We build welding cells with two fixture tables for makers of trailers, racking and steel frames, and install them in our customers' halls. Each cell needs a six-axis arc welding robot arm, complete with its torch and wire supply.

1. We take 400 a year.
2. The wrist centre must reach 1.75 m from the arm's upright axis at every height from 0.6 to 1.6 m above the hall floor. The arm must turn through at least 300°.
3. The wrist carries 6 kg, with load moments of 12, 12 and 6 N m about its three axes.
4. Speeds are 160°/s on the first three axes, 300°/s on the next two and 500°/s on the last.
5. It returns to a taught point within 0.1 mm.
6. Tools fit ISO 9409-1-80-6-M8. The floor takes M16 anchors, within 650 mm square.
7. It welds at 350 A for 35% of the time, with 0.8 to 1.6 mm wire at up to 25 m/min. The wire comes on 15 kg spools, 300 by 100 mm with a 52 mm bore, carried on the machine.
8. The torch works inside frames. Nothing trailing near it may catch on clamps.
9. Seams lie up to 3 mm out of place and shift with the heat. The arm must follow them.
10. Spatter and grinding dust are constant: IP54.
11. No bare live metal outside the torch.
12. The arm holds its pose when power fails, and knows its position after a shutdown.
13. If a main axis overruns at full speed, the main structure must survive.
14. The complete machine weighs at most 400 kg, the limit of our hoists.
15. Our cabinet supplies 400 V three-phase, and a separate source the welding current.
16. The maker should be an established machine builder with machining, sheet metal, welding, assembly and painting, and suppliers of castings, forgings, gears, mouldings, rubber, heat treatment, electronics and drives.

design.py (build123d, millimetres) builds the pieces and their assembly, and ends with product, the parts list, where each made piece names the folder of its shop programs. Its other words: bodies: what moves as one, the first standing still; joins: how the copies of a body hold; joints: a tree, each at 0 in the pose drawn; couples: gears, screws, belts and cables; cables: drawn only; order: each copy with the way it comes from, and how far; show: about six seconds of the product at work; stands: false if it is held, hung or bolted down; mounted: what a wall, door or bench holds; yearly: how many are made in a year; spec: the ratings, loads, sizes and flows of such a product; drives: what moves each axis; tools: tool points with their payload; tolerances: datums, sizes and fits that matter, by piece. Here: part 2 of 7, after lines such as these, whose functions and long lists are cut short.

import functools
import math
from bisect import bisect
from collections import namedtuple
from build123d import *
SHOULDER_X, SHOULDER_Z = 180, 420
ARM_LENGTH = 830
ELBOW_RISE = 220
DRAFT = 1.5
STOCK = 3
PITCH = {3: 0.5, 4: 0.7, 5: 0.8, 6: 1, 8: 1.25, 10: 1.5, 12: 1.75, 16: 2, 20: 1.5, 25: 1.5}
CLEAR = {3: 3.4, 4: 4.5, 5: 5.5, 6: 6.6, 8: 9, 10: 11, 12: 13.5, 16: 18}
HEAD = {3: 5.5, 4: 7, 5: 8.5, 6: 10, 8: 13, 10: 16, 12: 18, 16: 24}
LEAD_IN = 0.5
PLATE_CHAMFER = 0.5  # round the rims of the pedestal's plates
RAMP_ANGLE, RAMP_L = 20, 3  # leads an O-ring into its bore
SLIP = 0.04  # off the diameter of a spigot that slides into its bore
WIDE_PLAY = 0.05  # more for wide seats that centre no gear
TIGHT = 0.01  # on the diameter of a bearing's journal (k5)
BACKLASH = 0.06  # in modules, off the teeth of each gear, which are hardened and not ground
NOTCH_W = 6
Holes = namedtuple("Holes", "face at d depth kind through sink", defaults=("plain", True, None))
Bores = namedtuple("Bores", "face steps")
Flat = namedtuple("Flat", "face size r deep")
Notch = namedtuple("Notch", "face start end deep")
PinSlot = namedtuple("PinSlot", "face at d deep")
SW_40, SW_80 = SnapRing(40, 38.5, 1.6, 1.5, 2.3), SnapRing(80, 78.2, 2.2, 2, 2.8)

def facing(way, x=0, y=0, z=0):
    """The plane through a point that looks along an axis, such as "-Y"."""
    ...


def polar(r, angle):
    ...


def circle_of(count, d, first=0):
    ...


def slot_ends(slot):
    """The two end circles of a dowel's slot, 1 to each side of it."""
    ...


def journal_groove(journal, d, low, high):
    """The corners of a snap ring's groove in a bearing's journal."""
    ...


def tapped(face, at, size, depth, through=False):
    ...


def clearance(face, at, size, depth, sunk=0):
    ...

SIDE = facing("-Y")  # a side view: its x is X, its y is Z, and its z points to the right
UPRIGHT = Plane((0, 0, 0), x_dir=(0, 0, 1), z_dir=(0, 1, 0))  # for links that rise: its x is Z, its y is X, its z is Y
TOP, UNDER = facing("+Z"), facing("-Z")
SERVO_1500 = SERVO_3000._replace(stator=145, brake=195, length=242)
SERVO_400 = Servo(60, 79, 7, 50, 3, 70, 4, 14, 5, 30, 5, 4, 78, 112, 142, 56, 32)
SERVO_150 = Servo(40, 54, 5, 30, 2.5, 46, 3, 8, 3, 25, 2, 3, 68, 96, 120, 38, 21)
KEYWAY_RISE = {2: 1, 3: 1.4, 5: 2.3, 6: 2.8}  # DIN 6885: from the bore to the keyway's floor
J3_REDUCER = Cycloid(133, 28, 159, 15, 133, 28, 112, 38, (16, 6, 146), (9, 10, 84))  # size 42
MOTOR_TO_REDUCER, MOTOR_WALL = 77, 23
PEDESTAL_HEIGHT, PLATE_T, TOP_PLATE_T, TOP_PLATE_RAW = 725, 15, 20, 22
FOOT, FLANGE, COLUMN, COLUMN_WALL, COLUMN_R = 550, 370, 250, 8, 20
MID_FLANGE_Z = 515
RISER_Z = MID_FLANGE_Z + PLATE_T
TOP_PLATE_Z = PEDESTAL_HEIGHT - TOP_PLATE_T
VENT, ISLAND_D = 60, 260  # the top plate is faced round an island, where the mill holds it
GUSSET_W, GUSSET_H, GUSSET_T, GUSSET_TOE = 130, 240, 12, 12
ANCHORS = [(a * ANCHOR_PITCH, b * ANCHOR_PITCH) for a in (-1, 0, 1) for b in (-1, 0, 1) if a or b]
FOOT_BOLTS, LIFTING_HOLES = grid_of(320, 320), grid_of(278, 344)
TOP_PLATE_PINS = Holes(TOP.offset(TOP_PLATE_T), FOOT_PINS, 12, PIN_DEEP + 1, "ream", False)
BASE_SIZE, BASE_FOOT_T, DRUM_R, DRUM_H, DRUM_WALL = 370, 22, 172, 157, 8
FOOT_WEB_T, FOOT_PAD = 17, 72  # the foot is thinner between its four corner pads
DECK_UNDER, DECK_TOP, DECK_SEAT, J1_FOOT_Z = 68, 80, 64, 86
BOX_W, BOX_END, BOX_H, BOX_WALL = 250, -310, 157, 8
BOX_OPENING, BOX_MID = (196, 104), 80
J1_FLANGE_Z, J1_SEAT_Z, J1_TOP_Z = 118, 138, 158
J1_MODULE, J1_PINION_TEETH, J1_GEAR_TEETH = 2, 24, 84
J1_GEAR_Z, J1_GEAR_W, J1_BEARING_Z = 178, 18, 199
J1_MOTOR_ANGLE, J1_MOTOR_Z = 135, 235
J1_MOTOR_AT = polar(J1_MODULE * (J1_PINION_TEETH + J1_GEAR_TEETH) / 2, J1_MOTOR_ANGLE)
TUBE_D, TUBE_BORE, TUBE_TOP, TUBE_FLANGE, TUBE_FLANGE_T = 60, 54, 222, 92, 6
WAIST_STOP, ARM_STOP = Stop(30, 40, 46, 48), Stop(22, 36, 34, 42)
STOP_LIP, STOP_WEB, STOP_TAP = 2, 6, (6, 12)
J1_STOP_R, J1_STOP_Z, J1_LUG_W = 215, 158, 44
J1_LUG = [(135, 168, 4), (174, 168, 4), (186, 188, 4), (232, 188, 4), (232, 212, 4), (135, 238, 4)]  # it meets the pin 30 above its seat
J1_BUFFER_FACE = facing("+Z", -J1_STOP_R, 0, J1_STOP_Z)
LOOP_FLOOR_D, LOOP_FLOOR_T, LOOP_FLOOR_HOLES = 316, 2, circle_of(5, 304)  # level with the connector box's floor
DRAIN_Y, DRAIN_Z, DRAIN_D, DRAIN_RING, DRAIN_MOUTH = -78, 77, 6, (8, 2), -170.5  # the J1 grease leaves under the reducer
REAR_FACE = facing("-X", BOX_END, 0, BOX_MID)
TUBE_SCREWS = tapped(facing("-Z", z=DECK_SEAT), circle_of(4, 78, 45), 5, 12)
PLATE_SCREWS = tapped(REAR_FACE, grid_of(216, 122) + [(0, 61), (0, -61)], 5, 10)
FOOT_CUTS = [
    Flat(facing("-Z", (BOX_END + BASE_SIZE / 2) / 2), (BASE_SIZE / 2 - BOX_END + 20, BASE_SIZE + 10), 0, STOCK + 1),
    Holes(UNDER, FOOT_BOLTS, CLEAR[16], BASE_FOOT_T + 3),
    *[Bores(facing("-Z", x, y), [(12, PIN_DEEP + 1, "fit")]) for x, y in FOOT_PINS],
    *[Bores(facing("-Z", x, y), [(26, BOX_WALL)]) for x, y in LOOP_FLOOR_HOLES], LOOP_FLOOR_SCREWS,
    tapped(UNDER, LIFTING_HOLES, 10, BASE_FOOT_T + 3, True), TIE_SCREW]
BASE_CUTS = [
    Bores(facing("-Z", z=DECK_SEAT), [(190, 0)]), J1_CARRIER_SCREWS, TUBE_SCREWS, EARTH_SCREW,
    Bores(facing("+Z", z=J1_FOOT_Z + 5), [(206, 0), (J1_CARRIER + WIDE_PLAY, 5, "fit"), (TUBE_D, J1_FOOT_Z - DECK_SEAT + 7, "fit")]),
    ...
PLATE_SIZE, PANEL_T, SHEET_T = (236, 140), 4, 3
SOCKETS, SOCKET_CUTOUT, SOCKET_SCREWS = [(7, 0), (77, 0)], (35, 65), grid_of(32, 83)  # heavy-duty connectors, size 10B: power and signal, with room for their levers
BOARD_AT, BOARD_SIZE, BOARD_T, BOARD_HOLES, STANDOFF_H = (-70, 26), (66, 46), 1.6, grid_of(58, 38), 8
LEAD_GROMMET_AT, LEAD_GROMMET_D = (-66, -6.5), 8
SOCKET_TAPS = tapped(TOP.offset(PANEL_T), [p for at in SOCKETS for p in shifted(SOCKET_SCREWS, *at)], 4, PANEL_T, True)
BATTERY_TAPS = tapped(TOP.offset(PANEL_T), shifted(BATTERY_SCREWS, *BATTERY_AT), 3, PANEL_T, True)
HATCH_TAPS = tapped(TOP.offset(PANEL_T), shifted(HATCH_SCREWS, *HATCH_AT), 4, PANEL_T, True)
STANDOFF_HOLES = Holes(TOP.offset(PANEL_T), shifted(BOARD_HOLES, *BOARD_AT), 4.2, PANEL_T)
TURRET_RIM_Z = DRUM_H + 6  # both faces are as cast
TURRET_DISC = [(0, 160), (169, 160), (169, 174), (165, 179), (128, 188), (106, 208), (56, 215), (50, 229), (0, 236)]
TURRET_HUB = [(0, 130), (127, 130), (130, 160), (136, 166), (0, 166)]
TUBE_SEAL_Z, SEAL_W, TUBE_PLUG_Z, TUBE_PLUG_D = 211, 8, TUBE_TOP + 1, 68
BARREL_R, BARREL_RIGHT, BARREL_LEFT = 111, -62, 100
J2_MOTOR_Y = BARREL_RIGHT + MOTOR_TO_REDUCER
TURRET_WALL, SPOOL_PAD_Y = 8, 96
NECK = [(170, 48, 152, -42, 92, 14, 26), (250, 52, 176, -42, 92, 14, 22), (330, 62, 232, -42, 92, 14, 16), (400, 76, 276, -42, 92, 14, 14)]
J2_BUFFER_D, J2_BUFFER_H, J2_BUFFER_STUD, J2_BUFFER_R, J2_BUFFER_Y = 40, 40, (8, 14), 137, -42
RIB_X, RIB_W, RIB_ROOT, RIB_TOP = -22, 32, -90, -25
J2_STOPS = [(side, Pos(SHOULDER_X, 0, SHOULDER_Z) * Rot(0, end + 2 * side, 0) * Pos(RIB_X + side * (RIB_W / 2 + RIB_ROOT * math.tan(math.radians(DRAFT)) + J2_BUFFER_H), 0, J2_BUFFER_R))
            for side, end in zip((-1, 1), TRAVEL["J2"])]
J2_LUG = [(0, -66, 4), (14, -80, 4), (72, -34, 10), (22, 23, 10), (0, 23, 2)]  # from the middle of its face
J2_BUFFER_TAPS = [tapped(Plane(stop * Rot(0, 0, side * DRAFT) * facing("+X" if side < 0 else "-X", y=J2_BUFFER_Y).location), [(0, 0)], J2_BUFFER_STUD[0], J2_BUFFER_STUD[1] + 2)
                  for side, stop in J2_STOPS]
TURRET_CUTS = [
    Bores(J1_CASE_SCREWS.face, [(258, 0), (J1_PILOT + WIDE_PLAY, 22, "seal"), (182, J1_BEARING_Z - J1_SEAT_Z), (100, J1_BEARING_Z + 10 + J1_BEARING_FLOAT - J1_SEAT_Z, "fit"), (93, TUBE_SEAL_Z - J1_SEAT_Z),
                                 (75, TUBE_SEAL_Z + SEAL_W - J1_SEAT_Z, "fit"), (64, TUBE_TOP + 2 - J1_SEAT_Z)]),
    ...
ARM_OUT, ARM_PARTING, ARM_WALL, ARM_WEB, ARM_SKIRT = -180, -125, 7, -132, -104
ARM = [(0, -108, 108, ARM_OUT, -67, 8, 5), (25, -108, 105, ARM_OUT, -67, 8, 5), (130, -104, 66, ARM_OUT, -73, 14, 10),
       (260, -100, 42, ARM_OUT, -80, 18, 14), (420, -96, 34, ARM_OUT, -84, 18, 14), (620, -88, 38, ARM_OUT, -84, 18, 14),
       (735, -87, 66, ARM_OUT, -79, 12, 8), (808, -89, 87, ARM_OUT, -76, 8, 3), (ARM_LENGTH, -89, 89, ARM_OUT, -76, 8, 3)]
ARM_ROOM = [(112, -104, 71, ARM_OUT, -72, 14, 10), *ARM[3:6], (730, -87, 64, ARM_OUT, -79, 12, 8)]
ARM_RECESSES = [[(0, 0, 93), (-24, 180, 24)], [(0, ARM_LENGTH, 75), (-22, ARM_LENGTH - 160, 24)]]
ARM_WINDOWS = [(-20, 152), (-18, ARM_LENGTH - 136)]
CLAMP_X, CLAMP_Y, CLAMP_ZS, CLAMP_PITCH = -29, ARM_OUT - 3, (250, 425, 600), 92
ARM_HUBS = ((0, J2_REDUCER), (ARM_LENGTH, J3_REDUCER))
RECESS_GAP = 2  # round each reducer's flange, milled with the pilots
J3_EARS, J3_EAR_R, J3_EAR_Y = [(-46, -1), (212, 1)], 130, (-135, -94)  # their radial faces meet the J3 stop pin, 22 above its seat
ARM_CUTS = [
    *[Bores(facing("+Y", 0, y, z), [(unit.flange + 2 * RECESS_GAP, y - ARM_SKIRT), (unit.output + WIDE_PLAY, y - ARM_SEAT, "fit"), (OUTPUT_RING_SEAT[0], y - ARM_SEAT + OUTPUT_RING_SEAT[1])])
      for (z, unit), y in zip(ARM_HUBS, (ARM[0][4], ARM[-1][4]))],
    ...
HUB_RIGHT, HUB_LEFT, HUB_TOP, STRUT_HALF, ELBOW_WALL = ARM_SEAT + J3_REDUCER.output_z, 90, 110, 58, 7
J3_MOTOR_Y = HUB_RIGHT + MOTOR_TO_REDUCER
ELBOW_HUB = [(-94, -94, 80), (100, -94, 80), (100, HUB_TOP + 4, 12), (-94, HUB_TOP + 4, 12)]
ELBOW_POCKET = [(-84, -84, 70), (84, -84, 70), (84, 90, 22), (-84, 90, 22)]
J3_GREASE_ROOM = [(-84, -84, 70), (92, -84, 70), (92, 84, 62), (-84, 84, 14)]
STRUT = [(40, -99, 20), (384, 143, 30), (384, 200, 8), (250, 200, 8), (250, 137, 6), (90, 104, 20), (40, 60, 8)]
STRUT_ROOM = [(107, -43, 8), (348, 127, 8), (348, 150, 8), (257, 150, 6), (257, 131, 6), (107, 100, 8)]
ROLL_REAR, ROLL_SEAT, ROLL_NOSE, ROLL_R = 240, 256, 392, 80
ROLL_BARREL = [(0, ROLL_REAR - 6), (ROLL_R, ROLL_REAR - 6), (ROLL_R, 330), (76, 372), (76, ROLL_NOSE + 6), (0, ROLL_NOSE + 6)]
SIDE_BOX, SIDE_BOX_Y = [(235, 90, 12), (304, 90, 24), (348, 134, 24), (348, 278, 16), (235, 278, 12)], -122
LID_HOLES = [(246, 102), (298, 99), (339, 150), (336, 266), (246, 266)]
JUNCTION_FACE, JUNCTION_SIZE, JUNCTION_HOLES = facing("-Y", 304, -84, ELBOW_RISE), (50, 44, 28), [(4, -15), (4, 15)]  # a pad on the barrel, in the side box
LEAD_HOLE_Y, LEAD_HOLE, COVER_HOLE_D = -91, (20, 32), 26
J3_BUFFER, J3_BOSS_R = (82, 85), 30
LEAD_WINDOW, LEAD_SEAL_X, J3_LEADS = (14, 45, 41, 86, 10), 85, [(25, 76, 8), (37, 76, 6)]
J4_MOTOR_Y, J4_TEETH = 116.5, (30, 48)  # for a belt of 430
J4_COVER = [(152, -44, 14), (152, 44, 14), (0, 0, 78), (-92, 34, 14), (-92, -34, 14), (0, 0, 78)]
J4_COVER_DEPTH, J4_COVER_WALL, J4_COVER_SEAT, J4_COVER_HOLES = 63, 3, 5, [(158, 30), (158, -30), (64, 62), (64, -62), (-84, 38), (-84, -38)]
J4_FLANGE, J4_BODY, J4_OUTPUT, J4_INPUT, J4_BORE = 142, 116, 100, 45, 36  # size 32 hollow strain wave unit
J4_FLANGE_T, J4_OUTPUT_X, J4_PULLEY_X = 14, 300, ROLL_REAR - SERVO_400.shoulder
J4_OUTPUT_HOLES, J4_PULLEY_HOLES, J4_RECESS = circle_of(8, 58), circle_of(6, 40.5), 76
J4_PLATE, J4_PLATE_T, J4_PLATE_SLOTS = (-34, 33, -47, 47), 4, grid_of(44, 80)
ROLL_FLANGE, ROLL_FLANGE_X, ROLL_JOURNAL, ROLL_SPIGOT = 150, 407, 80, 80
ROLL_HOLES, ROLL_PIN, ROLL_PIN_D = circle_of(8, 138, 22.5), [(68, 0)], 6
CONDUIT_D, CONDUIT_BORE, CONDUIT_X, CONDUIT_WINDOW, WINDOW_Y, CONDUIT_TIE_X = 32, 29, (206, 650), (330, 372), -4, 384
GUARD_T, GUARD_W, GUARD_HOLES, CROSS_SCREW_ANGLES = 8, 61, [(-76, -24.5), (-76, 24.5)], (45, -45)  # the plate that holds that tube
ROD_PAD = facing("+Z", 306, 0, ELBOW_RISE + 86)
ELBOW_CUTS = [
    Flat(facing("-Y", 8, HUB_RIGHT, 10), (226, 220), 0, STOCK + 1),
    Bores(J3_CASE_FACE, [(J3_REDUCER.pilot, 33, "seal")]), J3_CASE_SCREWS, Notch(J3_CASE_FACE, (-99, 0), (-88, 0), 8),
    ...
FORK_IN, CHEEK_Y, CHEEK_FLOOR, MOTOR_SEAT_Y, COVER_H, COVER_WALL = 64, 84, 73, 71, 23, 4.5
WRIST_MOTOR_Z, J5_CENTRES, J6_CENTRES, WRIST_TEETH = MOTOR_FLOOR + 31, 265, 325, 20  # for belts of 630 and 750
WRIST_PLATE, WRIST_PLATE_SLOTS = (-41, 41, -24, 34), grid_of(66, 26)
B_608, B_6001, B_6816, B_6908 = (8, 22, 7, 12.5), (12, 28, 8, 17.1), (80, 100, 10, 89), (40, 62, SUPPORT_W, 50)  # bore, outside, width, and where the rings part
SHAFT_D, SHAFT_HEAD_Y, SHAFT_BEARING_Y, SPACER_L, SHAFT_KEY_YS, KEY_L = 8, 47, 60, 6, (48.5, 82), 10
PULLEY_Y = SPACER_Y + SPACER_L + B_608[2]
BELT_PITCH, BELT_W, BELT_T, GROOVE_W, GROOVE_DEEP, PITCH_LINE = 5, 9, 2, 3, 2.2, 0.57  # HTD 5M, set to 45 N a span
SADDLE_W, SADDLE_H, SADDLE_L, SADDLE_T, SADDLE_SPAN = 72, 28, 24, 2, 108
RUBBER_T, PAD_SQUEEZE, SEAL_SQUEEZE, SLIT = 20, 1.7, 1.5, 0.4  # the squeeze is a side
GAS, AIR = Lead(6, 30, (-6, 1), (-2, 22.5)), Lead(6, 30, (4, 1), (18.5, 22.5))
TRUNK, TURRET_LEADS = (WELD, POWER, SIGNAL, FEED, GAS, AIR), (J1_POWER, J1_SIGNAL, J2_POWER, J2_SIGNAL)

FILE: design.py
# ================================================================ features
def spun(profile, at=Plane.XY):
    """A solid of revolution about the plane's Z from (radius, z) corners."""
    points = [Vector(r, 0, z) for k, (r, z) in enumerate(profile) if (r, z) != profile[k - 1]]
    return Solid.revolve(Face(Wire.make_polygon(points)), 360, Axis.Z).moved(at.location)


def rod(d, z0, z1, at=Plane.XY):
    return Solid.make_cylinder(d / 2, z1 - z0, at.offset(z0))


def block(x0, x1, y0, y1, z0, z1):
    return Solid.make_box(x1 - x0, y1 - y0, z1 - z0, Plane((x0, y0, z0)))


def corners(points):
    """The corner circles of a polygon (x, y, radius), counter-clockwise; a hollow corner's radius is negative."""
    circles = []
    for k, (x, y, r) in enumerate(points):
        here = Vector(x, y)
        back, ahead = ((Vector(*points[j % len(points)][:2]) - here).normalized() for j in (k - 1, k + 1))
        centre = here + (back + ahead) * (r / abs(ahead.cross(back).Z))
        circles.append((centre.X, centre.Y, math.copysign(r, ahead.cross(back).Z)))
    return circles


def oblong(x0, x1, y0, y1, r):
    return [(x1 - r, y0 + r, r), (x1 - r, y1 - r, r), (x0 + r, y1 - r, r), (x0 + r, y0 + r, r)]


def centred(w, h, r):
    return oblong(-w / 2, w / 2, -h / 2, h / 2, r)


def around(circles, inset=0):
    """The outline that a belt takes round the circles (x, y, radius), counter-clockwise."""
    circles = [(Vector(x, y), r - inset) for x, y, r in circles]
    normals = []
    for (a, ra), (b, rb) in zip(circles, circles[1:] + circles[:1]):
        way = b - a
        normals.append(math.atan2(way.Y, way.X) - math.acos((ra - rb) / way.length))
    on = lambda k, angle: circles[k][0] + Vector(math.cos(angle), math.sin(angle)) * circles[k][1]
    edges = []
    for k, (_, r) in enumerate(circles):
        if abs(r) > 1e-9:
            sweep = (normals[k] - normals[k - 1]) % math.tau - (math.tau if r < 0 else 0)
            edges.append(Edge.make_three_point_arc(*(on(k, normals[k - 1] + sweep * f) for f in (0, 0.5, 1))))
        edges.append(Edge.make_line(on(k, normals[k]), on((k + 1) % len(circles), normals[k])))
    return Wire(edges)


def plate(circles, z0, z1, at=Plane.XY, inset=0):
    return Solid.extrude(Face(around(circles, inset)).moved(at.offset(z0).location), at.z_dir * (z1 - z0))


def slab(circles, z0, z1, at=Plane.XY, edge=(0, 0), parting=0, inset=0, draft=DRAFT):
    """An outline drawn out to both sides of the parting with draft, its two rims rounded."""
    levels = sorted({z0, z1, min(max(parting, z0), z1)})
    lean = lambda z: inset + abs(z - parting) * math.tan(math.radians(draft))
    solid = Solid.make_loft([around(circles, lean(z)).moved(Pos(0, 0, z)) for z in levels], ruled=True)
    for z, r in zip((z0, z1), edge):
        if r:
            solid = solid.fillet(r, [e for e in solid.edges() if abs((e @ 0.3).Z - z) < 1e-4 and abs((e @ 0.7).Z - z) < 1e-4])
    return solid.moved(at.location)


def eased(rows, count):
    """Rows at even steps, on curves that pass through the given ones and never overshoot them."""
    xs = [row[0] for row in rows]
    rates = [[(v - u) / (b[0] - a[0]) for u, v in zip(a, b)] for a, b in zip(rows, rows[1:])]
    slopes = [rates[0], *([2 * p * q / (p + q) if p * q > 0 else 0 for p, q in zip(a, b)] for a, b in zip(rates, rates[1:])), rates[-1]]
    out = []
    for i in range(count):
        x = xs[0] + i * (xs[-1] - xs[0]) / (count - 1)
        k = min(bisect(xs, x), len(xs) - 1) - 1
        h = xs[k + 1] - xs[k]
        t = (x - xs[k]) / h
        out.append([(1 + 2 * t) * (1 - t) ** 2 * a + t * (1 - t) ** 2 * h * p + t * t * (3 - 2 * t) * b + t * t * (t - 1) * h * q
                    for a, b, p, q in zip(rows[k], rows[k + 1], slopes[k], slopes[k + 1])])
    return out


def section(x, y0, y1, z0, z1, r0, r1, parting, wall=0):
    """A link's outline across X: y0 to y1 wide at the parting, z0 to z1 along the pull, corner radii r0 and r1."""
    y0, y1, z0, z1 = y0 + wall, y1 - wall, z0 + wall, z1 - wall
    r0, r1 = max(r0 - wall, 6 if wall else 0), max(r1 - wall, 6 if wall else 0)
    low, high = ((z - parting) * math.tan(math.radians(DRAFT)) for z in (z0, z1))
    shape = corners([(y1, parting, 0), (y1 - high, z1, r1), (y0 + high, z1, r1), (y0, parting, 0), (y0 - low, z0, r0), (y1 + low, z0, r0)])
    return around(shape).moved(Plane.YZ.offset(x).location)


def flowing(rows, at, parting=0, wall=0, count=16):
    """A smooth link along the plane's X through rows (x, y0, y1, z0, z1, r0, r1); with a wall, the room inside it."""
    return Solid.make_loft([section(*row, parting, wall) for row in eased(rows, count)]).moved(at.location)


def round_end(row, at, parting, way):
    """The half hub that closes a flowing link at this row: its section, turned about the joint's axis."""
    half = Face(section(*row, parting)) & block(row[0] - 1, row[0] + 1, 0, 500, -500, 500)
    return Solid.revolve(half, 180, Axis((row[0], 0, 0), (0, 0, -way))).moved(at.location)


def hole_shape(holes):
    """One hole of a pattern, from its face down; a blind thread ends in its tap drill."""
    r, deep = holes.d / 2, -holes.depth
    profile = [(0, 0), (holes.sink[0] / 2, 0), (holes.sink[0] / 2, -holes.sink[1]), (r, -holes.sink[1])] if holes.sink else [(0, 0), (r, 0)]
    profile.append((r, deep))
    if holes.through:
        return spun(profile + [(0, deep)])
    if holes.kind == "tap":
        r, end = r - PITCH[holes.d] / 2, deep - 3 * PITCH[holes.d]
        profile += [(r, deep), (r, end)]
        deep = end
    return spun(profile + [(0, deep - r * math.tan(math.radians(20)))])


def bore_shape(bores, above=STOCK + 2):
    """Stepped bores, cut from above their face so that the casting's stock goes too."""
    profile, level = [(0, above)], above
    for d, depth, *fit in bores.steps:
        mouth = min(level, 0)
        wide, long = (RAMP_L * math.tan(math.radians(RAMP_ANGLE)), RAMP_L) if fit == ["seal"] else (LEAD_IN, LEAD_IN)
        profile += [(d / 2 + wide, level), (d / 2 + wide, mouth), (d / 2, mouth - long)] if fit else [(d / 2, level)]
        profile.append((d / 2, -depth))
        level = -depth
    return spun(profile + [(0, level)], bores.face)


def places(holes, lift=0):
    return [holes.face.location * Pos(x, y, lift) for x, y in holes.at]


def machine(*features):
    """Cuts flats, notches, slots, bores and hole patterns from the piece that is being built."""
    for flat in (f for f in features if isinstance(f, Flat)):
        add(plate(centred(*flat.size, flat.r), 0, flat.deep, flat.face), mode=Mode.SUBTRACT)
    for notch in (f for f in features if isinstance(f, Notch)):
        add(plate([(*notch.start, NOTCH_W / 2), (*notch.end, NOTCH_W / 2)], -notch.deep, STOCK, notch.face), mode=Mode.SUBTRACT)
    for slot in (f for f in features if isinstance(f, PinSlot)):
        add(plate(slot_ends(slot), -slot.deep, STOCK, slot.face), mode=Mode.SUBTRACT)
    for cuts in ([bore_shape(f) for f in features if isinstance(f, Bores)],
                 [hole_shape(f).moved(place) for f in features if isinstance(f, Holes) for place in places(f)]):
        if cuts:
            add(cuts, mode=Mode.SUBTRACT)


def involute_flank(module, teeth, backlash, radii):
    """Half the angle, in radians, that a 20 degree involute tooth spans at each radius."""
    pitch = module * teeth / 2
    base = pitch * math.cos(math.radians(20))
    roll = lambda r: math.tan(a := math.acos(min(base / r, 1))) - a
    return [(math.pi * module / 2 - backlash) / (2 * pitch) + roll(pitch) - roll(r) for r in radii]


def spur(module, teeth, z0, z1):
    """A spur gear's blank with its teeth, one of them on +X."""
    pitch = module * teeth / 2
    root, tip = pitch - 1.25 * module, pitch + module
    start = max(root, pitch * math.cos(math.radians(20)))
    radii = [start + (tip - start) * f for f in (0, 0.15, 0.4, 0.7, 1)]
    halves = involute_flank(module, teeth, BACKLASH * module, radii)
    at = lambda r, a: Vector(r * math.cos(a), r * math.sin(a), z0)
    edges, step = [], math.tau / teeth
    for k in range(teeth):
        a = k * step
        for side in (-1, 1):
            edges.append(Edge.make_spline([at(r, a + side * h) for r, h in zip(radii, halves)]))
            if start > root:
                edges.append(Edge.make_line(at(root, a + side * halves[0]), at(start, a + side * halves[0])))
        edges.append(Edge.make_three_point_arc(at(tip, a - halves[-1]), at(tip, a), at(tip, a + halves[-1])))
        edges.append(Edge.make_three_point_arc(at(root, a + halves[0]), at(root, a + step / 2), at(root, a + step - halves[0])))
    return Solid.extrude(Face(Wire(edges)), (0, 0, z1 - z0))


def keyway(bore, width, z0, z1):
    return block(0, bore / 2 + KEYWAY_RISE[width], -width / 2, width / 2, z0, z1)


def key_on(shaft, width, z0, z1):
    """A round-ended parallel key, standing on +X of its shaft."""
    r, top = width / 2, shaft / 2 + KEYWAY_RISE[width] - 0.2
    return plate([(0, z0 + r, r), (0, z1 - r, r)], top - width, top, Plane.YZ)


def ring(outer, inner, z0, z1):
    return spun([(inner / 2, z0), (outer / 2, z0), (outer / 2, z1), (inner / 2, z1)])


def hexagon(across, z0, z1, at=Plane.XY):
    return plate([(*p, 0) for p in circle_of(6, across / math.cos(math.radians(30)))], z0, z1, at)


def folded(path, t, r, z0, z1, at=Plane.XY):
    """A strip of thickness t to the left of the path, bent to an inside radius r at each corner."""
    points = [Vector(*p) for p in path]
    lefts = [Vector(0, 0, 1).cross((b - a).normalized()) for a, b in zip(points, points[1:])]
    near, far = [(*path[0], 0)], [(*tuple(points[0] + lefts[0] * t)[:2], 0)]
    for p, a, b in zip(points[1:], lefts, lefts[1:]):
        outside = a.cross(b).Z > 0
        near.append((p.X, p.Y, r + t * outside))
        far.append((*tuple(p + (a + b) * (t / (1 + a.dot(b))))[:2], r + t * (not outside)))
    near.append((*path[-1], 0))
    far.append((*tuple(points[-1] + lefts[-1] * t)[:2], 0))
    return plate(corners(near + far[::-1]), z0, z1, at)


def turned(profile, cuts=()):
    with BuildPart() as part:
        add(spun(profile))
        machine(*cuts)
    return part.part


def wedge(x0, x1, z0, z1):
    """Gives draft to the flat ends of round shapes whose axis lies in the parting, y = 0."""
    return slab(oblong(x0, x1, z0, z1, 5), -180, 180, SIDE, draft=1)


def cast(outside, cores):
    """Starts the piece that is being built as its raw casting."""
    add(outside)
    for core in cores:
        add(core, mode=Mode.SUBTRACT)


# ================================================================ pedestal
def make_foot_plate():
    with BuildPart() as part:
        add(plate(centred(FOOT, FOOT, 20), 0, PLATE_T))
        chamfer(part.edges().filter_by(Plane.XY), PLATE_CHAMFER)
        machine(Holes(TOP.offset(PLATE_T), ANCHORS, CLEAR[16], PLATE_T), Holes(TOP.offset(PLATE_T), [(0, 0)], VENT, PLATE_T))
    return part.part


def make_mid_flange():
    with BuildPart() as part:
        add(plate(centred(FLANGE, FLANGE, 15), 0, PLATE_T))
        chamfer(part.edges().filter_by(Plane.XY), PLATE_CHAMFER)
        machine(Holes(TOP.offset(PLATE_T), [(0, 0)], VENT, PLATE_T))
    return part.part


def make_top_plate():
    with BuildPart() as part:
        add(plate(centred(FLANGE, FLANGE, 20), 0, TOP_PLATE_T))
        chamfer(part.edges().filter_by(Plane.XY), PLATE_CHAMFER)
        add(rod(ISLAND_D, 0, TOP_PLATE_RAW))
        machine(Holes(TOP.offset(TOP_PLATE_T), FOOT_BOLTS, CLEAR[16], TOP_PLATE_T), Holes(TOP.offset(TOP_PLATE_RAW), [(0, 0)], 3 * VENT, TOP_PLATE_RAW), TOP_PLATE_PINS)
    return part.part


def square_tube(length):
    with BuildPart() as part:
        with BuildSketch():
            RectangleRounded(COLUMN, COLUMN, COLUMN_R)
            RectangleRounded(COLUMN - 2 * COLUMN_WALL, COLUMN - 2 * COLUMN_WALL, COLUMN_R - COLUMN_WALL, mode=Mode.SUBTRACT)
        extrude(amount=length)
    return part.part


def make_column():
    return square_tube(MID_FLANGE_Z - PLATE_T)


def make_riser():
    return square_tube(TOP_PLATE_Z - RISER_Z)


def make_gusset():
    with BuildPart() as part:
        with BuildSketch():
            Polygon((GUSSET_TOE, 0), (GUSSET_W, 0), (GUSSET_W, GUSSET_TOE / 2), (GUSSET_TOE / 2, GUSSET_H), (0, GUSSET_H), (0, GUSSET_TOE), align=None)
        extrude(amount=GUSSET_T)
    return part.part


# ================================================================ base
@functools.cache
def base_outside():
    low, lean = -STOCK, math.tan(math.radians(DRAFT))
    inner, pad = DRUM_R - DRUM_H * lean - DRUM_WALL, BASE_SIZE / 2 - FOOT_PAD
    dip = corners([(4 - pad, FOOT_WEB_T, 4), (pad - 4, FOOT_WEB_T, 4), (pad + 4, BASE_FOOT_T + 9, 0), (-pad - 4, BASE_FOOT_T + 9, 0)])
    with BuildPart() as part:
        add(slab(centred(BASE_SIZE, BASE_SIZE, 28), low, BASE_FOOT_T + 2, edge=(0, 3), parting=low))
        add([plate(dip, -BASE_SIZE, BASE_SIZE, facing(way)) for way in ("-Y", "+X")], mode=Mode.SUBTRACT)
        add(slab(oblong(BOX_END - 5.5, -90, -BOX_W / 2 - 2, BOX_W / 2 + 2, 12), low, BOX_H, edge=(0, 4), parting=low, draft=1))
        add(spun([(0, low), (DRUM_R + 6, low), (DRUM_R + 5, FOOT_WEB_T + 3), (DRUM_R - 1, FOOT_WEB_T + 13), (DRUM_R - DRUM_H * lean, DRUM_H), (0, DRUM_H)]))
        add(spun([(0, J1_FOOT_Z + 8), (98, J1_FOOT_Z + 8), (100, DECK_TOP + 4), (106, DECK_TOP), (inner - 7, DECK_TOP), (inner - 2, DECK_TOP + 5), (inner, DRUM_H + 1), (0, DRUM_H + 1)]), mode=Mode.SUBTRACT)
        add(slab(oblong(-12, 12, -inner - 3, -92, 4), DECK_TOP - 4, DRAIN_Z + 12, edge=(0, 3), parting=DECK_TOP - 4))
        add(spun([(0, -8), (33, -8), (32, STOCK), (0, STOCK)], J1_BUFFER_FACE))
    return part.part


@functools.cache
def base_cores():
    """The room under the deck, between the ribs for its floor, and in the connector box, with prints below, above and behind."""
    w, h = BOX_OPENING
    with BuildPart() as room:
        add(spun([(0, -40), (158, -40), (162, -STOCK), (161, DECK_UNDER - 6), (155, DECK_UNDER), (98, DECK_UNDER), (92, DECK_SEAT - STOCK),
                  (27, DECK_SEAT - STOCK), (25, J1_FOOT_Z + 35), (0, J1_FOOT_Z + 35)]))
        rib = slab([(LOOP_FLOOR_HOLES[0][0], 0, 9), (DRUM_R - 8, 0, 9)], BOX_WALL - STOCK, DECK_UNDER + 1, parting=DECK_UNDER + 1)
        add([rib.rotate(Axis.Z, math.degrees(math.atan2(y, x))) for x, y in LOOP_FLOOR_HOLES], mode=Mode.SUBTRACT)
        add(plate(oblong(-70, 70, 8, DECK_UNDER - 4, 12), -200, -140, facing("+X")))
        box = plate(oblong(BOX_WALL - BOX_W / 2, BOX_W / 2 - BOX_WALL, BOX_WALL, BOX_H - BOX_WALL, 10), BOX_END + 16, -130, facing("+X"))
        add(box - rod(2 * DRUM_R - 4, 0, BOX_H) - slab([(-J1_STOP_R, 0, 29), (-150, 0, 29)], J1_STOP_Z - WAIST_STOP.sunk - STOP_TAP[1] + 1, BOX_H, parting=BOX_H))
        add(plate(centred(w, h, 10), -20, 12, REAR_FACE))
        add(slab(oblong(BOX_END - 47, BOX_END + 30, -BOX_W / 2 - 12, BOX_W / 2 + 12, 8), -STOCK, BOX_H + 8, parting=-STOCK) & block(-400, BOX_END - 2.5, -200, 200, -9, 200))
    return [room.part]


def make_base():
    with BuildPart() as part:
        cast(base_outside(), base_cores())
        machine(*FOOT_CUTS, *BASE_CUTS)
    return part.part


TUBE_PROFILE = [(TUBE_BORE / 2 + 2, -TUBE_FLANGE_T), (TUBE_FLANGE / 2, -TUBE_FLANGE_T), (TUBE_FLANGE / 2, 0), ((TUBE_D - SLIP) / 2, 0),
                ((TUBE_D - SLIP) / 2, TUBE_TOP - DECK_SEAT - 2), (TUBE_D / 2 - 1, TUBE_TOP - DECK_SEAT), (TUBE_BORE / 2 + 1, TUBE_TOP - DECK_SEAT),
                (TUBE_BORE / 2, TUBE_TOP - DECK_SEAT - 1), (TUBE_BORE / 2, 2 - TUBE_FLANGE_T)]
TUBE_CUTS = [clearance(UNDER.offset(TUBE_FLANGE_T), TUBE_SCREWS.at, 5, TUBE_FLANGE_T)]


def make_cable_tube():
    with BuildPart() as part:
        add(spun(TUBE_PROFILE))
        machine(*TUBE_CUTS)
    return part.part


def make_connector_plate():
    top = TOP.offset(PANEL_T)
    with BuildPart() as part:
        with BuildSketch():
            RectangleRounded(*PLATE_SIZE, 6)
            with Locations(*SOCKETS):
                RectangleRounded(*SOCKET_CUTOUT, 3, mode=Mode.SUBTRACT)
        extrude(amount=PANEL_T)
        machine(clearance(top, PLATE_SCREWS.at, 5, PANEL_T), SOCKET_TAPS, BATTERY_TAPS, HATCH_TAPS, STANDOFF_HOLES, Holes(top, [LEAD_GROMMET_AT], LEAD_GROMMET_D, PANEL_T))
    return part.part


def make_loop_floor():
    """Shuts the base from below; the harness's loop slides on it."""
    with BuildPart() as part:
        with BuildSketch():
            Circle(LOOP_FLOOR_D / 2)
        extrude(amount=LOOP_FLOOR_T)
        machine(clearance(TOP.offset(LOOP_FLOOR_T), LOOP_FLOOR_HOLES, 4, LOOP_FLOOR_T))
    return part.part


def stop_profile(stop):
    """The pin of an axis's end stop. Its lip keeps the sleeve on; its screw lies in its foot, below where it bends."""
    r, hole, head = (stop.d - SLIP) / 2, CLEAR[STOP_TAP[0]] / 2, HEAD[STOP_TAP[0]] / 2 + 0.5
    lip, top, web = stop.d / 2 + 1.5, stop.high + STOP_LIP, STOP_WEB - stop.sunk
    return [(hole, -stop.sunk), (r - LEAD_IN, -stop.sunk), (r, LEAD_IN - stop.sunk), (r, stop.high), (lip, stop.high), (lip, top), (head, top), (head, web), (hole, web)]


def make_stop_bush():
    return turned(stop_profile(ARM_STOP))


def make_waist_stop():
    return turned(stop_profile(WAIST_STOP))


def make_battery_board():
    with BuildPart() as part:
        with BuildSketch():
            Rectangle(*BOARD_SIZE)
            with Locations(*BOARD_HOLES):
                Circle(1.6, mode=Mode.SUBTRACT)
        extrude(amount=BOARD_T)
    return part.part


# ================================================================ turret
def shoulder_barrel():
    low = BARREL_RIGHT - STOCK
    return spun([(0, low), (BARREL_R - 1.7, low), (BARREL_R, 0), (BARREL_R - 2.6, BARREL_LEFT - 3), (BARREL_R - 5, BARREL_LEFT), (0, BARREL_LEFT)], facing("+Y", SHOULDER_X, 0, SHOULDER_Z))


@functools.cache
def turret_outside():
    (x, y), top = J1_MOTOR_AT, J1_MOTOR_Z + 2
    with BuildPart() as part:
        add(spun(TURRET_DISC) & wedge(-200, 200, TURRET_RIM_Z, 260))
        add(spun(TURRET_HUB) & wedge(-200, 200, J1_SEAT_Z - 4.8, 260))
        add(flowing(NECK, UPRIGHT, count=10))
        add(shoulder_barrel())
        boss = corners([(x - 85, 0, 0), (x - 18, -10, 10), (x + 18, -10, 10), (x + 85, 0, 0), (x + 82, y + 14, 14), (x + 14, y + 82, 14), (x - 14, y + 82, 14), (x - 82, y + 14, 14)])
        add(plate(boss, 160, top + 5) & slab(oblong(-200, 40, 166, top + 2, 4), -180, 30, SIDE, draft=1))
        add(slab(oblong(70, 150, *BRACKET_Z, 10), -SPOOL_PAD_Y - STOCK, -80, SIDE, parting=-SPOOL_PAD_Y, draft=1) & block(0, 200, 0, 200, 150, 300))
        add(slab(oblong(-143, -108, 170, 201, 4), 0, 108, SIDE, (0, 3)))
        add(slab(oblong(SHOULDER_X - 16, SHOULDER_X + 16, SHOULDER_Z + 95, SHOULDER_Z + 140, 10), -16, 18, SIDE, (3, 3)))
        add(slab(corners(J1_LUG), -J1_LUG_W / 2, J1_LUG_W / 2, SIDE, (3, 3)))
        for side, stop in J2_STOPS:
            add(slab(corners([(side * x, z, r) for x, z, r in J2_LUG][::side]), -8, -BARREL_RIGHT - 1, SIDE).moved(stop))
    return part.part


@functools.cache
def turret_cores():
    """The J1 gear room with the seat of the tube's plug, the shoulder's grease room with the motor's recess, and the hollow neck."""
    gear_room = spun([(0, 95), (100, 95), (102, J1_SEAT_Z + 16), (99, J1_SEAT_Z + 19), (88, J1_SEAT_Z + 20), (88, J1_BEARING_Z - 6), (85, J1_BEARING_Z - STOCK), (29, J1_BEARING_Z - STOCK),
                      (29, TUBE_PLUG_Z), (TUBE_PLUG_D / 2, TUBE_PLUG_Z), (TUBE_PLUG_D / 2, 240), (28, 240), (28, 262), (0, 262)])
    y0, y1, r = BARREL_RIGHT, J2_MOTOR_Y, BARREL_R - 12
    shoulder = spun([(0, y0 - 40), (75, y0 - 40), (77, y0 + 22), (r - 4, y0 + 22), (r, y0 + 26), (r, y1 - MOTOR_WALL - 4), (r - 4, y1 - MOTOR_WALL), (20, y1 - MOTOR_WALL), (20, y1 + STOCK),
                     (r - 8, y1 + STOCK), (r - 3, y1 + 8), (r, BARREL_LEFT - 1), (r - 2, BARREL_LEFT + 35), (0, BARREL_LEFT + 35)], facing("+Y", SHOULDER_X, 0, SHOULDER_Z))
    neck = flowing(NECK, UPRIGHT, wall=TURRET_WALL, count=10) - shoulder_barrel() - block(-200, 200, -200, 200, 0, 214)
    return [gear_room, shoulder, neck + slab(oblong(30, 80, 244, 312, 10), -22, 22, SIDE, (6, 6))]


def make_turret():
    with BuildPart() as part:
        cast(turret_outside(), turret_cores())
        machine(*TURRET_CUTS, *J2_BUFFER_TAPS)
    return part.part


J1_GEAR_TIP = J1_MODULE * (J1_GEAR_TEETH + 2)
J1_JOURNAL_Z = J1_BEARING_Z - J1_GEAR_Z
J1_GEAR_PROFILE = [(38.5, 0), (J1_GEAR_TIP / 2, 0), (J1_GEAR_TIP / 2, J1_GEAR_W), (43, J1_GEAR_W), (43, J1_JOURNAL_Z), (40 + TIGHT / 2, J1_JOURNAL_Z),
                   (40 + TIGHT / 2, J1_JOURNAL_Z + 9), (39, J1_JOURNAL_Z + 10), (32, J1_JOURNAL_Z + 10), (32, 4), (38, 4), (38, LEAD_IN)]
J1_GEAR_HOLES = clearance(TOP.offset(J1_GEAR_W), circle_of(6, 104), 6, J1_GEAR_W, sunk=7)


def toothed(profile, module, teeth, z0, z1):
    """Starts the piece that is being built as a turned blank, and cuts its teeth."""
    add(spun(profile))
    add(rod(module * (teeth + 4), z0, z1) - spur(module, teeth, z0, z1), mode=Mode.SUBTRACT)


def make_centre_gear():
    with BuildPart() as part:
        toothed([(r + (r == J1_GEAR_TIP / 2), z) for r, z in J1_GEAR_PROFILE], J1_MODULE, J1_GEAR_TEETH, 0, J1_GEAR_W)
        machine(J1_GEAR_HOLES)
    return part.part


J1_PINION_TIP, J1_PINION_W, J1_PINION_L = J1_MODULE * (J1_PINION_TEETH + 2), 21, SERVO_1500.tip - SERVO_1500.shoulder + 1
J1_PINION_PROFILE = [(11.5, 0), (19.5, 0), (20, LEAD_IN), (20, J1_PINION_L - J1_PINION_W), (J1_PINION_TIP / 2, J1_PINION_L - J1_PINION_W),
                     (J1_PINION_TIP / 2, J1_PINION_L), (11, J1_PINION_L), (11, LEAD_IN)]


def make_waist_pinion():
    with BuildPart() as part:
        toothed([(r + (r == J1_PINION_TIP / 2), z) for r, z in J1_PINION_PROFILE], J1_MODULE, J1_PINION_TEETH, J1_PINION_L - J1_PINION_W, J1_PINION_L)
        add(keyway(SERVO_1500.shaft, SERVO_1500.key, 0, J1_PINION_L), mode=Mode.SUBTRACT)
    return part.part


def make_tube_plug():
    """Shuts the top of the cable tube round the ten lines, and turns with the turret."""
    holes = [(*lead.tube, lead.d, {GAS: 150, AIR: -30}.get(lead, math.degrees(math.atan2(*lead.tube[::-1])))) for lead in TRUNK + TURRET_LEADS]
    return rubber_block(rod(TUBE_PLUG_D + 2 * SEAL_SQUEEZE, 0, RUBBER_T), holes)


def make_pinion_disc():
    with BuildPart() as part:
        Cylinder(16, SHEET_T, align=(Align.CENTER, Align.CENTER, Align.MIN))
        machine(clearance(TOP.offset(SHEET_T), [(0, 0)], SERVO_1500.end_tap, SHEET_T))
    return part.part

# ================================================================ lower arm
@functools.cache
def arm_outside():
    with BuildPart() as part:
        add(flowing(ARM, UPRIGHT, ARM_PARTING, count=22))
        add([round_end(ARM[0], UPRIGHT, ARM_PARTING, -1), round_end(ARM[-1], UPRIGHT, ARM_PARTING, 1)])
        add([slab(oblong(CLAMP_X - SADDLE_SPAN / 2, CLAMP_X + SADDLE_SPAN / 2, z - 14, z + 14, 8), -ARM_OUT - 16, -CLAMP_Y + 2, SIDE, parting=-ARM_OUT - 16) for z in CLAMP_ZS])
        start, end = J2_BUFFER_R - J2_BUFFER_D / 2 - 1, J2_BUFFER_R + J2_BUFFER_D / 2 + 8
        rib = plate(corners([(RIB_ROOT, start - 5, 0), (RIB_TOP, start - 5, 0), (RIB_TOP, end, 30), (RIB_ROOT, 370, 0)]), -50, 10, facing("+X"))
        flank = [(RIB_W / 2, start, 5), (RIB_W / 2, end - 3, 20), (10, end + 35, 60), (5, 360, 3)]
        plan = [(RIB_X + side * half, z, r) for side in (1, -1) for half, z, r in flank[::side]]
        add(rib & slab(corners(plan), -RIB_TOP - 1, -RIB_ROOT, SIDE, parting=-RIB_ROOT))
        for angle, way in J3_EARS:
            ear = [(*polar(84, angle), 2), (*polar(J3_EAR_R, angle), 4), (*polar(J3_EAR_R + 6, angle + 8 * way), 12), (*polar(160, angle + 30 * way), 2), (*polar(84, angle + 30 * way), 2)]
            add(slab(corners(ear[::way]), -J3_EAR_Y[1], -J3_EAR_Y[0], facing("-Y", z=ARM_LENGTH), parting=-ARM_PARTING))
        add([slab(outline, -ARM_WEB + STOCK, -ARM_OUT + 2, SIDE, (6, 0), parting=-ARM_OUT + 2, draft=3) for outline in ARM_RECESSES], mode=Mode.SUBTRACT)
        for z, unit in ARM_HUBS:
            r, floor = unit.flange / 2 + RECESS_GAP - STOCK - 1, ARM_SKIRT + STOCK
            add(spun([(0, floor), (r - 2, floor), (r, floor + 2), (r + 1, -60), (0, -60)], facing("+Y", z=z)), mode=Mode.SUBTRACT)
    return part.part


@functools.cache
def arm_cores():
    """The hollow of the beam, with a thick wall behind the stop rib, and a print through the tip of each recess."""
    walls = [slab(outline, -ARM_WEB + STOCK - ARM_WALL, -ARM_OUT + 2, SIDE, parting=-ARM_OUT + 2, inset=-ARM_WALL, draft=3) for outline in ARM_RECESSES]
    prints = [slab([(x, z - 14, 19), (x, z + 14, 19)], -ARM_PARTING - 10, -ARM_OUT + 25, SIDE, parting=-ARM_PARTING - 10) for x, z in ARM_WINDOWS]
    backing = plate(corners([(-96, 100, 0), (-70, 100, 0), (-70, 250, 0), (-96, 190, 30)]), -120, 90, facing("+X"))
    return [flowing(ARM_ROOM, UPRIGHT, ARM_PARTING, ARM_WALL, 14) - walls - backing + prints]


def make_lower_arm():
    with BuildPart() as part:
        cast(arm_outside(), arm_cores())
        machine(*ARM_CUTS)
    return part.part


# ================================================================ elbow housing
ROLL_AXIS = facing("+X", z=ELBOW_RISE)


@functools.cache
def elbow_outside():
    ear = plate([(y, z, min(r + 2, ROLL_R - 1)) for y, z, r in J4_COVER], ROLL_REAR - 10, ROLL_REAR + 30, ROLL_AXIS)
    with BuildPart() as part:
        add(slab(corners(ELBOW_HUB), -HUB_LEFT, STOCK - HUB_RIGHT, SIDE, (3, 0)))
        add(slab(oblong(J3_BUFFER[0] - J3_BOSS_R, J3_BUFFER[0] + J3_BOSS_R, J3_BUFFER[1] - 2 * J3_BOSS_R, HUB_TOP + 3, 26), 0, STOCK - HUB_RIGHT, SIDE))
        add(slab(corners(STRUT), -STRUT_HALF, STRUT_HALF, SIDE, (7, 7)))
        add(spun(ROLL_BARREL, ROLL_AXIS) & wedge(ROLL_REAR - 4.5, ROLL_NOSE + 4, 100, 340))
        add(ear & slab(oblong(ROLL_REAR - 4.5, ROLL_REAR + 26, 130, 310, 4), -175, -20, SIDE, draft=1))
        add(ear & slab(oblong(ROLL_REAR - 4, ROLL_REAR + 26, 230, 310, 4), 20, 100, SIDE, draft=1))
        add(slab(corners(SIDE_BOX), 0, STOCK - SIDE_BOX_Y, SIDE))
        add(slab(oblong(ROD_PAD.origin.X - 46, ROD_PAD.origin.X + 46, 280, ROD_PAD.origin.Z + STOCK, 3), -25, 25, SIDE))
    return part.part


@functools.cache
def elbow_cores():
    """The roll barrel's room, the J3 grease room, and the hollow strut from the motor pocket to the side box."""
    grease = slab(corners(J3_GREASE_ROOM), MOTOR_WALL - J3_MOTOR_Y, -HUB_RIGHT - 32, SIDE, (5, 5)) + rod(J3_REDUCER.pilot - 2 * STOCK, 30, 35 - HUB_RIGHT, SIDE)
    barrel = spun([(0, ROLL_REAR - 36), (55, ROLL_REAR - 36), (55, 294), (66, 300), (70, 306), (70, 330), (67, 368), (62, 374), (47, 376), (47, ROLL_NOSE + 36), (0, ROLL_NOSE + 36)], ROLL_AXIS)
    wall = rod(2 * ROLL_R - 1, 200, 400, ROLL_AXIS)
    with BuildPart() as strut:
        add(slab(corners(STRUT_ROOM), ELBOW_WALL - STRUT_HALF, STRUT_HALF - ELBOW_WALL, SIDE, (4, 4)) - wall)
        add(slab(corners([(x, z, max(r, 21)) for x, z, r in SIDE_BOX]), 40, 30 - SIDE_BOX_Y, SIDE, parting=-SIDE_BOX_Y, inset=15, draft=1) - wall)
        add(slab(centred(32, 46, 5), -12, STOCK, JUNCTION_FACE, parting=-12, draft=3), mode=Mode.SUBTRACT)
        add(slab(corners(ELBOW_POCKET), -HUB_LEFT - 30, -J3_MOTOR_Y - STOCK, SIDE, parting=-HUB_LEFT))
        add(plate(oblong(*LEAD_WINDOW), 60, 120, facing("+X")))
    return [barrel, grease, strut.part]


def make_elbow_housing():
    with BuildPart() as part:
        cast(elbow_outside(), elbow_cores())
        machine(*ELBOW_CUTS)
    return part.part


def make_junction_lid():
    with BuildPart() as part:
        add(plate(corners([(max(x, ROLL_REAR - 3), z, r) for x, z, r in SIDE_BOX]), 0, SHEET_T, inset=3.5))
        machine(clearance(TOP.offset(SHEET_T), LID_HOLES, 4, SHEET_T))
    return part.part


def rubber_block(blank, holes):
    """Holes (x, y, diameter, angle) for leads, each slit at its angle to let its lead in; the squeeze shuts the slits."""
    with BuildPart() as part:
        add(blank)
        for x, y, d, angle in holes:
            add(rod(d, 0, RUBBER_T).moved(Pos(x, y)), mode=Mode.SUBTRACT)
            add(block(0, 2 * RUBBER_T, -SLIT / 2, SLIT / 2, 0, RUBBER_T).moved(Pos(x, y) * Rot(0, 0, angle)), mode=Mode.SUBTRACT)
    return part.part


def make_lead_seal():
    """Shuts the strut's window round the leads of the J3 motor."""
    return rubber_block(plate(oblong(*LEAD_WINDOW), 0, RUBBER_T, inset=-SEAL_SQUEEZE), [(*lead, 90) for lead in J3_LEADS])


def roll_cover_bosses(r0, r1, z0):
    return [spun([(0, z0), (r0, z0), (r1, J4_COVER_DEPTH), (0, J4_COVER_DEPTH)], TOP.shift_origin((x, y, 0))) for x, y in J4_COVER_HOLES]


def roll_cover_hollow():
    return slab(J4_COVER, 0, J4_COVER_DEPTH - J4_COVER_WALL, edge=(0, 6), inset=J4_COVER_WALL, draft=2) - roll_cover_bosses(6, 7.5, 0)


def make_roll_belt_cover():
    top = TOP.offset(J4_COVER_DEPTH)
    with BuildPart() as part:
        add(slab(J4_COVER, 0, J4_COVER_DEPTH, edge=(0, 9), draft=2))
        add(roll_cover_hollow(), mode=Mode.SUBTRACT)
        add(roll_cover_bosses(4, 5, J4_COVER_SEAT), mode=Mode.SUBTRACT)
        machine(clearance(TOP.offset(J4_COVER_SEAT), J4_COVER_HOLES, 4, J4_COVER_SEAT), Holes(top, [(0, 0)], COVER_HOLE_D, J4_COVER_WALL))
    return part.part


def motor_plate(edges, t, servo, slots):
    """It covers the motor's window; its slots set the belt's tension."""
    with BuildPart() as part:
        with BuildSketch():
            add(Face(around(oblong(*edges, 6))))
            Circle(servo.pilot / 2 + 0.15, mode=Mode.SUBTRACT)
            with Locations(*slots):
                SlotCenterToCenter(3, CLEAR[4], mode=Mode.SUBTRACT)
        extrude(amount=t)
        machine(motor_taps(servo, t))
    return part.part


def motor_taps(servo, t):
    return tapped(TOP.offset(t), circle_of(4, servo.circle, 45), servo.screw, t, True)


def make_roll_motor_plate():
    return motor_plate(J4_PLATE, J4_PLATE_T, SERVO_400, J4_PLATE_SLOTS)


def make_wrist_motor_plate():
    return motor_plate(WRIST_PLATE, SHEET_T, SERVO_150, WRIST_PLATE_SLOTS)


def pulley_r(teeth):
    return teeth * BELT_PITCH / math.tau - PITCH_LINE


# from the shaft's shoulder: where the teeth begin, and the pulley's end
J4_PULLEY_Z, WRIST_PULLEY_Z = (3, 16), (3, 14)
WRIST_MOTOR_PULLEY_Z = tuple(z + PULLEY_Y - MOTOR_SEAT_Y - SERVO_150.shoulder for z in WRIST_PULLEY_Z)


def pulley_profile(teeth, zs, bore, nose=None):
    r, (z0, z1) = pulley_r(teeth), zs
    back = [(nose / 2, 0), (nose / 2, z0 - 2), (r + 2.5, z0 - 2)] if nose else [(r + 2.5, 0)]
    return [(bore / 2 + LEAD_IN, 0), *back, (r + 2.5, z0), (r, z0), (r, z1), (bore / 2, z1), (bore / 2, LEAD_IN)]


ROLL_MOTOR_PULLEY = pulley_profile(J4_TEETH[0], J4_PULLEY_Z, SERVO_400.shaft)
ROLL_PULLEY = pulley_profile(J4_TEETH[1], J4_PULLEY_Z, J4_INPUT)[:-2] + [(J4_BORE / 2 - 0.5, J4_PULLEY_Z[1]), (J4_BORE / 2 - 0.5, 3), (J4_INPUT / 2, 3), (J4_INPUT / 2, LEAD_IN)]
ROLL_PULLEY_CUTS = [clearance(TOP.offset(J4_PULLEY_Z[1]), J4_PULLEY_HOLES, 3, J4_PULLEY_Z[1] - 3)]
WRIST_PULLEY, WRIST_MOTOR_PULLEY = pulley_profile(WRIST_TEETH, WRIST_PULLEY_Z, SHAFT_D, nose=12), pulley_profile(WRIST_TEETH, WRIST_MOTOR_PULLEY_Z, SHAFT_D, nose=16)


def pulley(profile, teeth, zs, servo=None, cuts=()):
    r = pulley_r(teeth)
    groove = plate([(r - GROOVE_DEEP + GROOVE_W / 2, 0, GROOVE_W / 2), (r + 2, 0, GROOVE_W / 2)], *zs)
    with BuildPart() as part:
        add(spun(profile))
        add([groove.rotate(Axis.Z, k * 360 / teeth) for k in range(teeth)], mode=Mode.SUBTRACT)
        if servo:
            add(keyway(servo.shaft, servo.key, 0, zs[1]), mode=Mode.SUBTRACT)
        machine(*cuts)
    return part.part


def make_roll_motor_pulley():
    return pulley(ROLL_MOTOR_PULLEY, J4_TEETH[0], J4_PULLEY_Z, SERVO_400)


def make_roll_pulley():
    return pulley(ROLL_PULLEY, J4_TEETH[1], J4_PULLEY_Z, cuts=ROLL_PULLEY_CUTS)


def make_wrist_pulley():
    return pulley(WRIST_PULLEY, WRIST_TEETH, WRIST_PULLEY_Z, SERVO_150)


def make_wrist_motor_pulley():
    return pulley(WRIST_MOTOR_PULLEY, WRIST_TEETH, WRIST_MOTOR_PULLEY_Z, SERVO_150)


def disc_profile(outer, t, recess, servo, zs):
    """A pulley's outer flange. The screw in the shaft's end draws it on; its recess clears that end and the key."""
    hole, deep = CLEAR[servo.end_tap] / 2, servo.tip - servo.shoulder - zs[1] + 0.5
    return [(recess / 2, 0), (outer / 2, 0), (outer / 2, t), (hole, t), (hole, deep), (recess / 2, deep)]


ROLL_DISC_T, WRIST_DISC_T = 12, 4.5
ROLL_DISC, WRIST_DISC = disc_profile(52, ROLL_DISC_T, 20, SERVO_400, J4_PULLEY_Z), disc_profile(36, WRIST_DISC_T, 11, SERVO_150, WRIST_MOTOR_PULLEY_Z)


def make_roll_pulley_disc():
    return turned(ROLL_DISC)


def make_wrist_pulley_disc():
    return turned(WRIST_DISC)


ROLL_WEB, ROLL_BACK = (J4_OUTPUT_X - 4, J4_OUTPUT_X + 8), ROLL_NOSE + 2
ROLL_BORE = CONDUIT_D + 1  # keeps the conduit off the reducer's fast input
ROLL_BEARING_X, ROLL_RECESS = ROLL_NOSE - B_6816[2], ROLL_SPIGOT + WIDE_PLAY
ROLL_GROOVE = (SW_80.groove, ROLL_BEARING_X - SW_80.groove_w, ROLL_BEARING_X)
ROLL_SHAFT = [(ROLL_BORE / 2, ROLL_WEB[0] + LEAD_IN), (ROLL_BORE / 2 + LEAD_IN, ROLL_WEB[0]), (J4_RECESS / 2 - LEAD_IN, ROLL_WEB[0]), ((J4_RECESS - SLIP) / 2, ROLL_WEB[0] + LEAD_IN), ((J4_RECESS - SLIP) / 2, J4_OUTPUT_X + 1),
              (39.5, J4_OUTPUT_X + 3), (39.5, ROLL_BEARING_X - 7), ((ROLL_JOURNAL + TIGHT) / 2, ROLL_BEARING_X - 5), *journal_groove(ROLL_JOURNAL, *ROLL_GROOVE),
              ((ROLL_JOURNAL + TIGHT) / 2, ROLL_NOSE), (43, ROLL_NOSE), (43, ROLL_BACK),
              (ROLL_FLANGE / 2, ROLL_BACK), (ROLL_FLANGE / 2, ROLL_FLANGE_X), (ROLL_SPIGOT / 2 + LEAD_IN, ROLL_FLANGE_X), (ROLL_RECESS / 2, ROLL_FLANGE_X - LEAD_IN),
              (ROLL_RECESS / 2, ROLL_FLANGE_X - 6), (36, ROLL_FLANGE_X - 6), (36, ROLL_WEB[1]), (ROLL_BORE / 2 + LEAD_IN, ROLL_WEB[1]), (ROLL_BORE / 2, ROLL_WEB[1] - LEAD_IN)]
ROLL_WEB_HOLES = clearance(UNDER.offset(-ROLL_WEB[0]), J4_OUTPUT_HOLES, 6, ROLL_WEB[1] - ROLL_WEB[0])
ROLL_FLANGE_HOLES = tapped(UNDER.offset(-ROLL_BACK), ROLL_HOLES, 6, ROLL_FLANGE_X - ROLL_BACK, True)
ROLL_PIN_HOLE = Holes(ROLL_FLANGE_HOLES.face, ROLL_PIN, ROLL_PIN_D, ROLL_FLANGE_HOLES.depth, "ream")
ROLL_NOTCH = Notch(ROLL_FLANGE_HOLES.face, (0, -82), (0, -75), 8)


def make_roll_shaft():
    with BuildPart() as part:
        add(spun(ROLL_SHAFT))
        machine(ROLL_WEB_HOLES, ROLL_FLANGE_HOLES, ROLL_PIN_HOLE, ROLL_NOTCH)
    return part.part


def cross_faces(r, z):
    """Where the two screws that pin the conduit enter, about its axis."""
    return [Plane((*polar(r, angle), z), x_dir=(0, 0, 1), z_dir=(*polar(1, angle), 0)) for angle in CROSS_SCREW_ANGLES]


GUARD_TAPS = [tapped(face, [(0, 0)], 4, (GUARD_W - CONDUIT_BORE) / 2, True) for face in cross_faces(GUARD_W / 2, GUARD_T / 2)]
GUARD_SEATS = clearance(TOP.offset(GUARD_T), GUARD_HOLES, 4, GUARD_T)
CONDUIT_HOLES = [Holes(face, [(0, 0)], 4.2, 3) for face in cross_faces(CONDUIT_D / 2, CONDUIT_X[0] + GUARD_T / 2)]


def make_pulley_guard():
    """Holds the conduit's rear end by two cross screws, and screens the wrist motors' leads from the pulley."""
    half, tail = GUARD_W / 2, GUARD_HOLES[0][0] - 6
    flat = half * math.tan(math.radians(22.5))
    with BuildPart() as part:
        add(plate(corners([(tail, -half, 6), (flat, -half, 3), (half, -flat, 3), (half, flat, 3), (flat, half, 3), (tail, half, 6)]), 0, GUARD_T))
        machine(Holes(TOP.offset(GUARD_T), [(0, 0)], CONDUIT_D + 0.3, GUARD_T), GUARD_SEATS, *GUARD_TAPS)
    return part.part
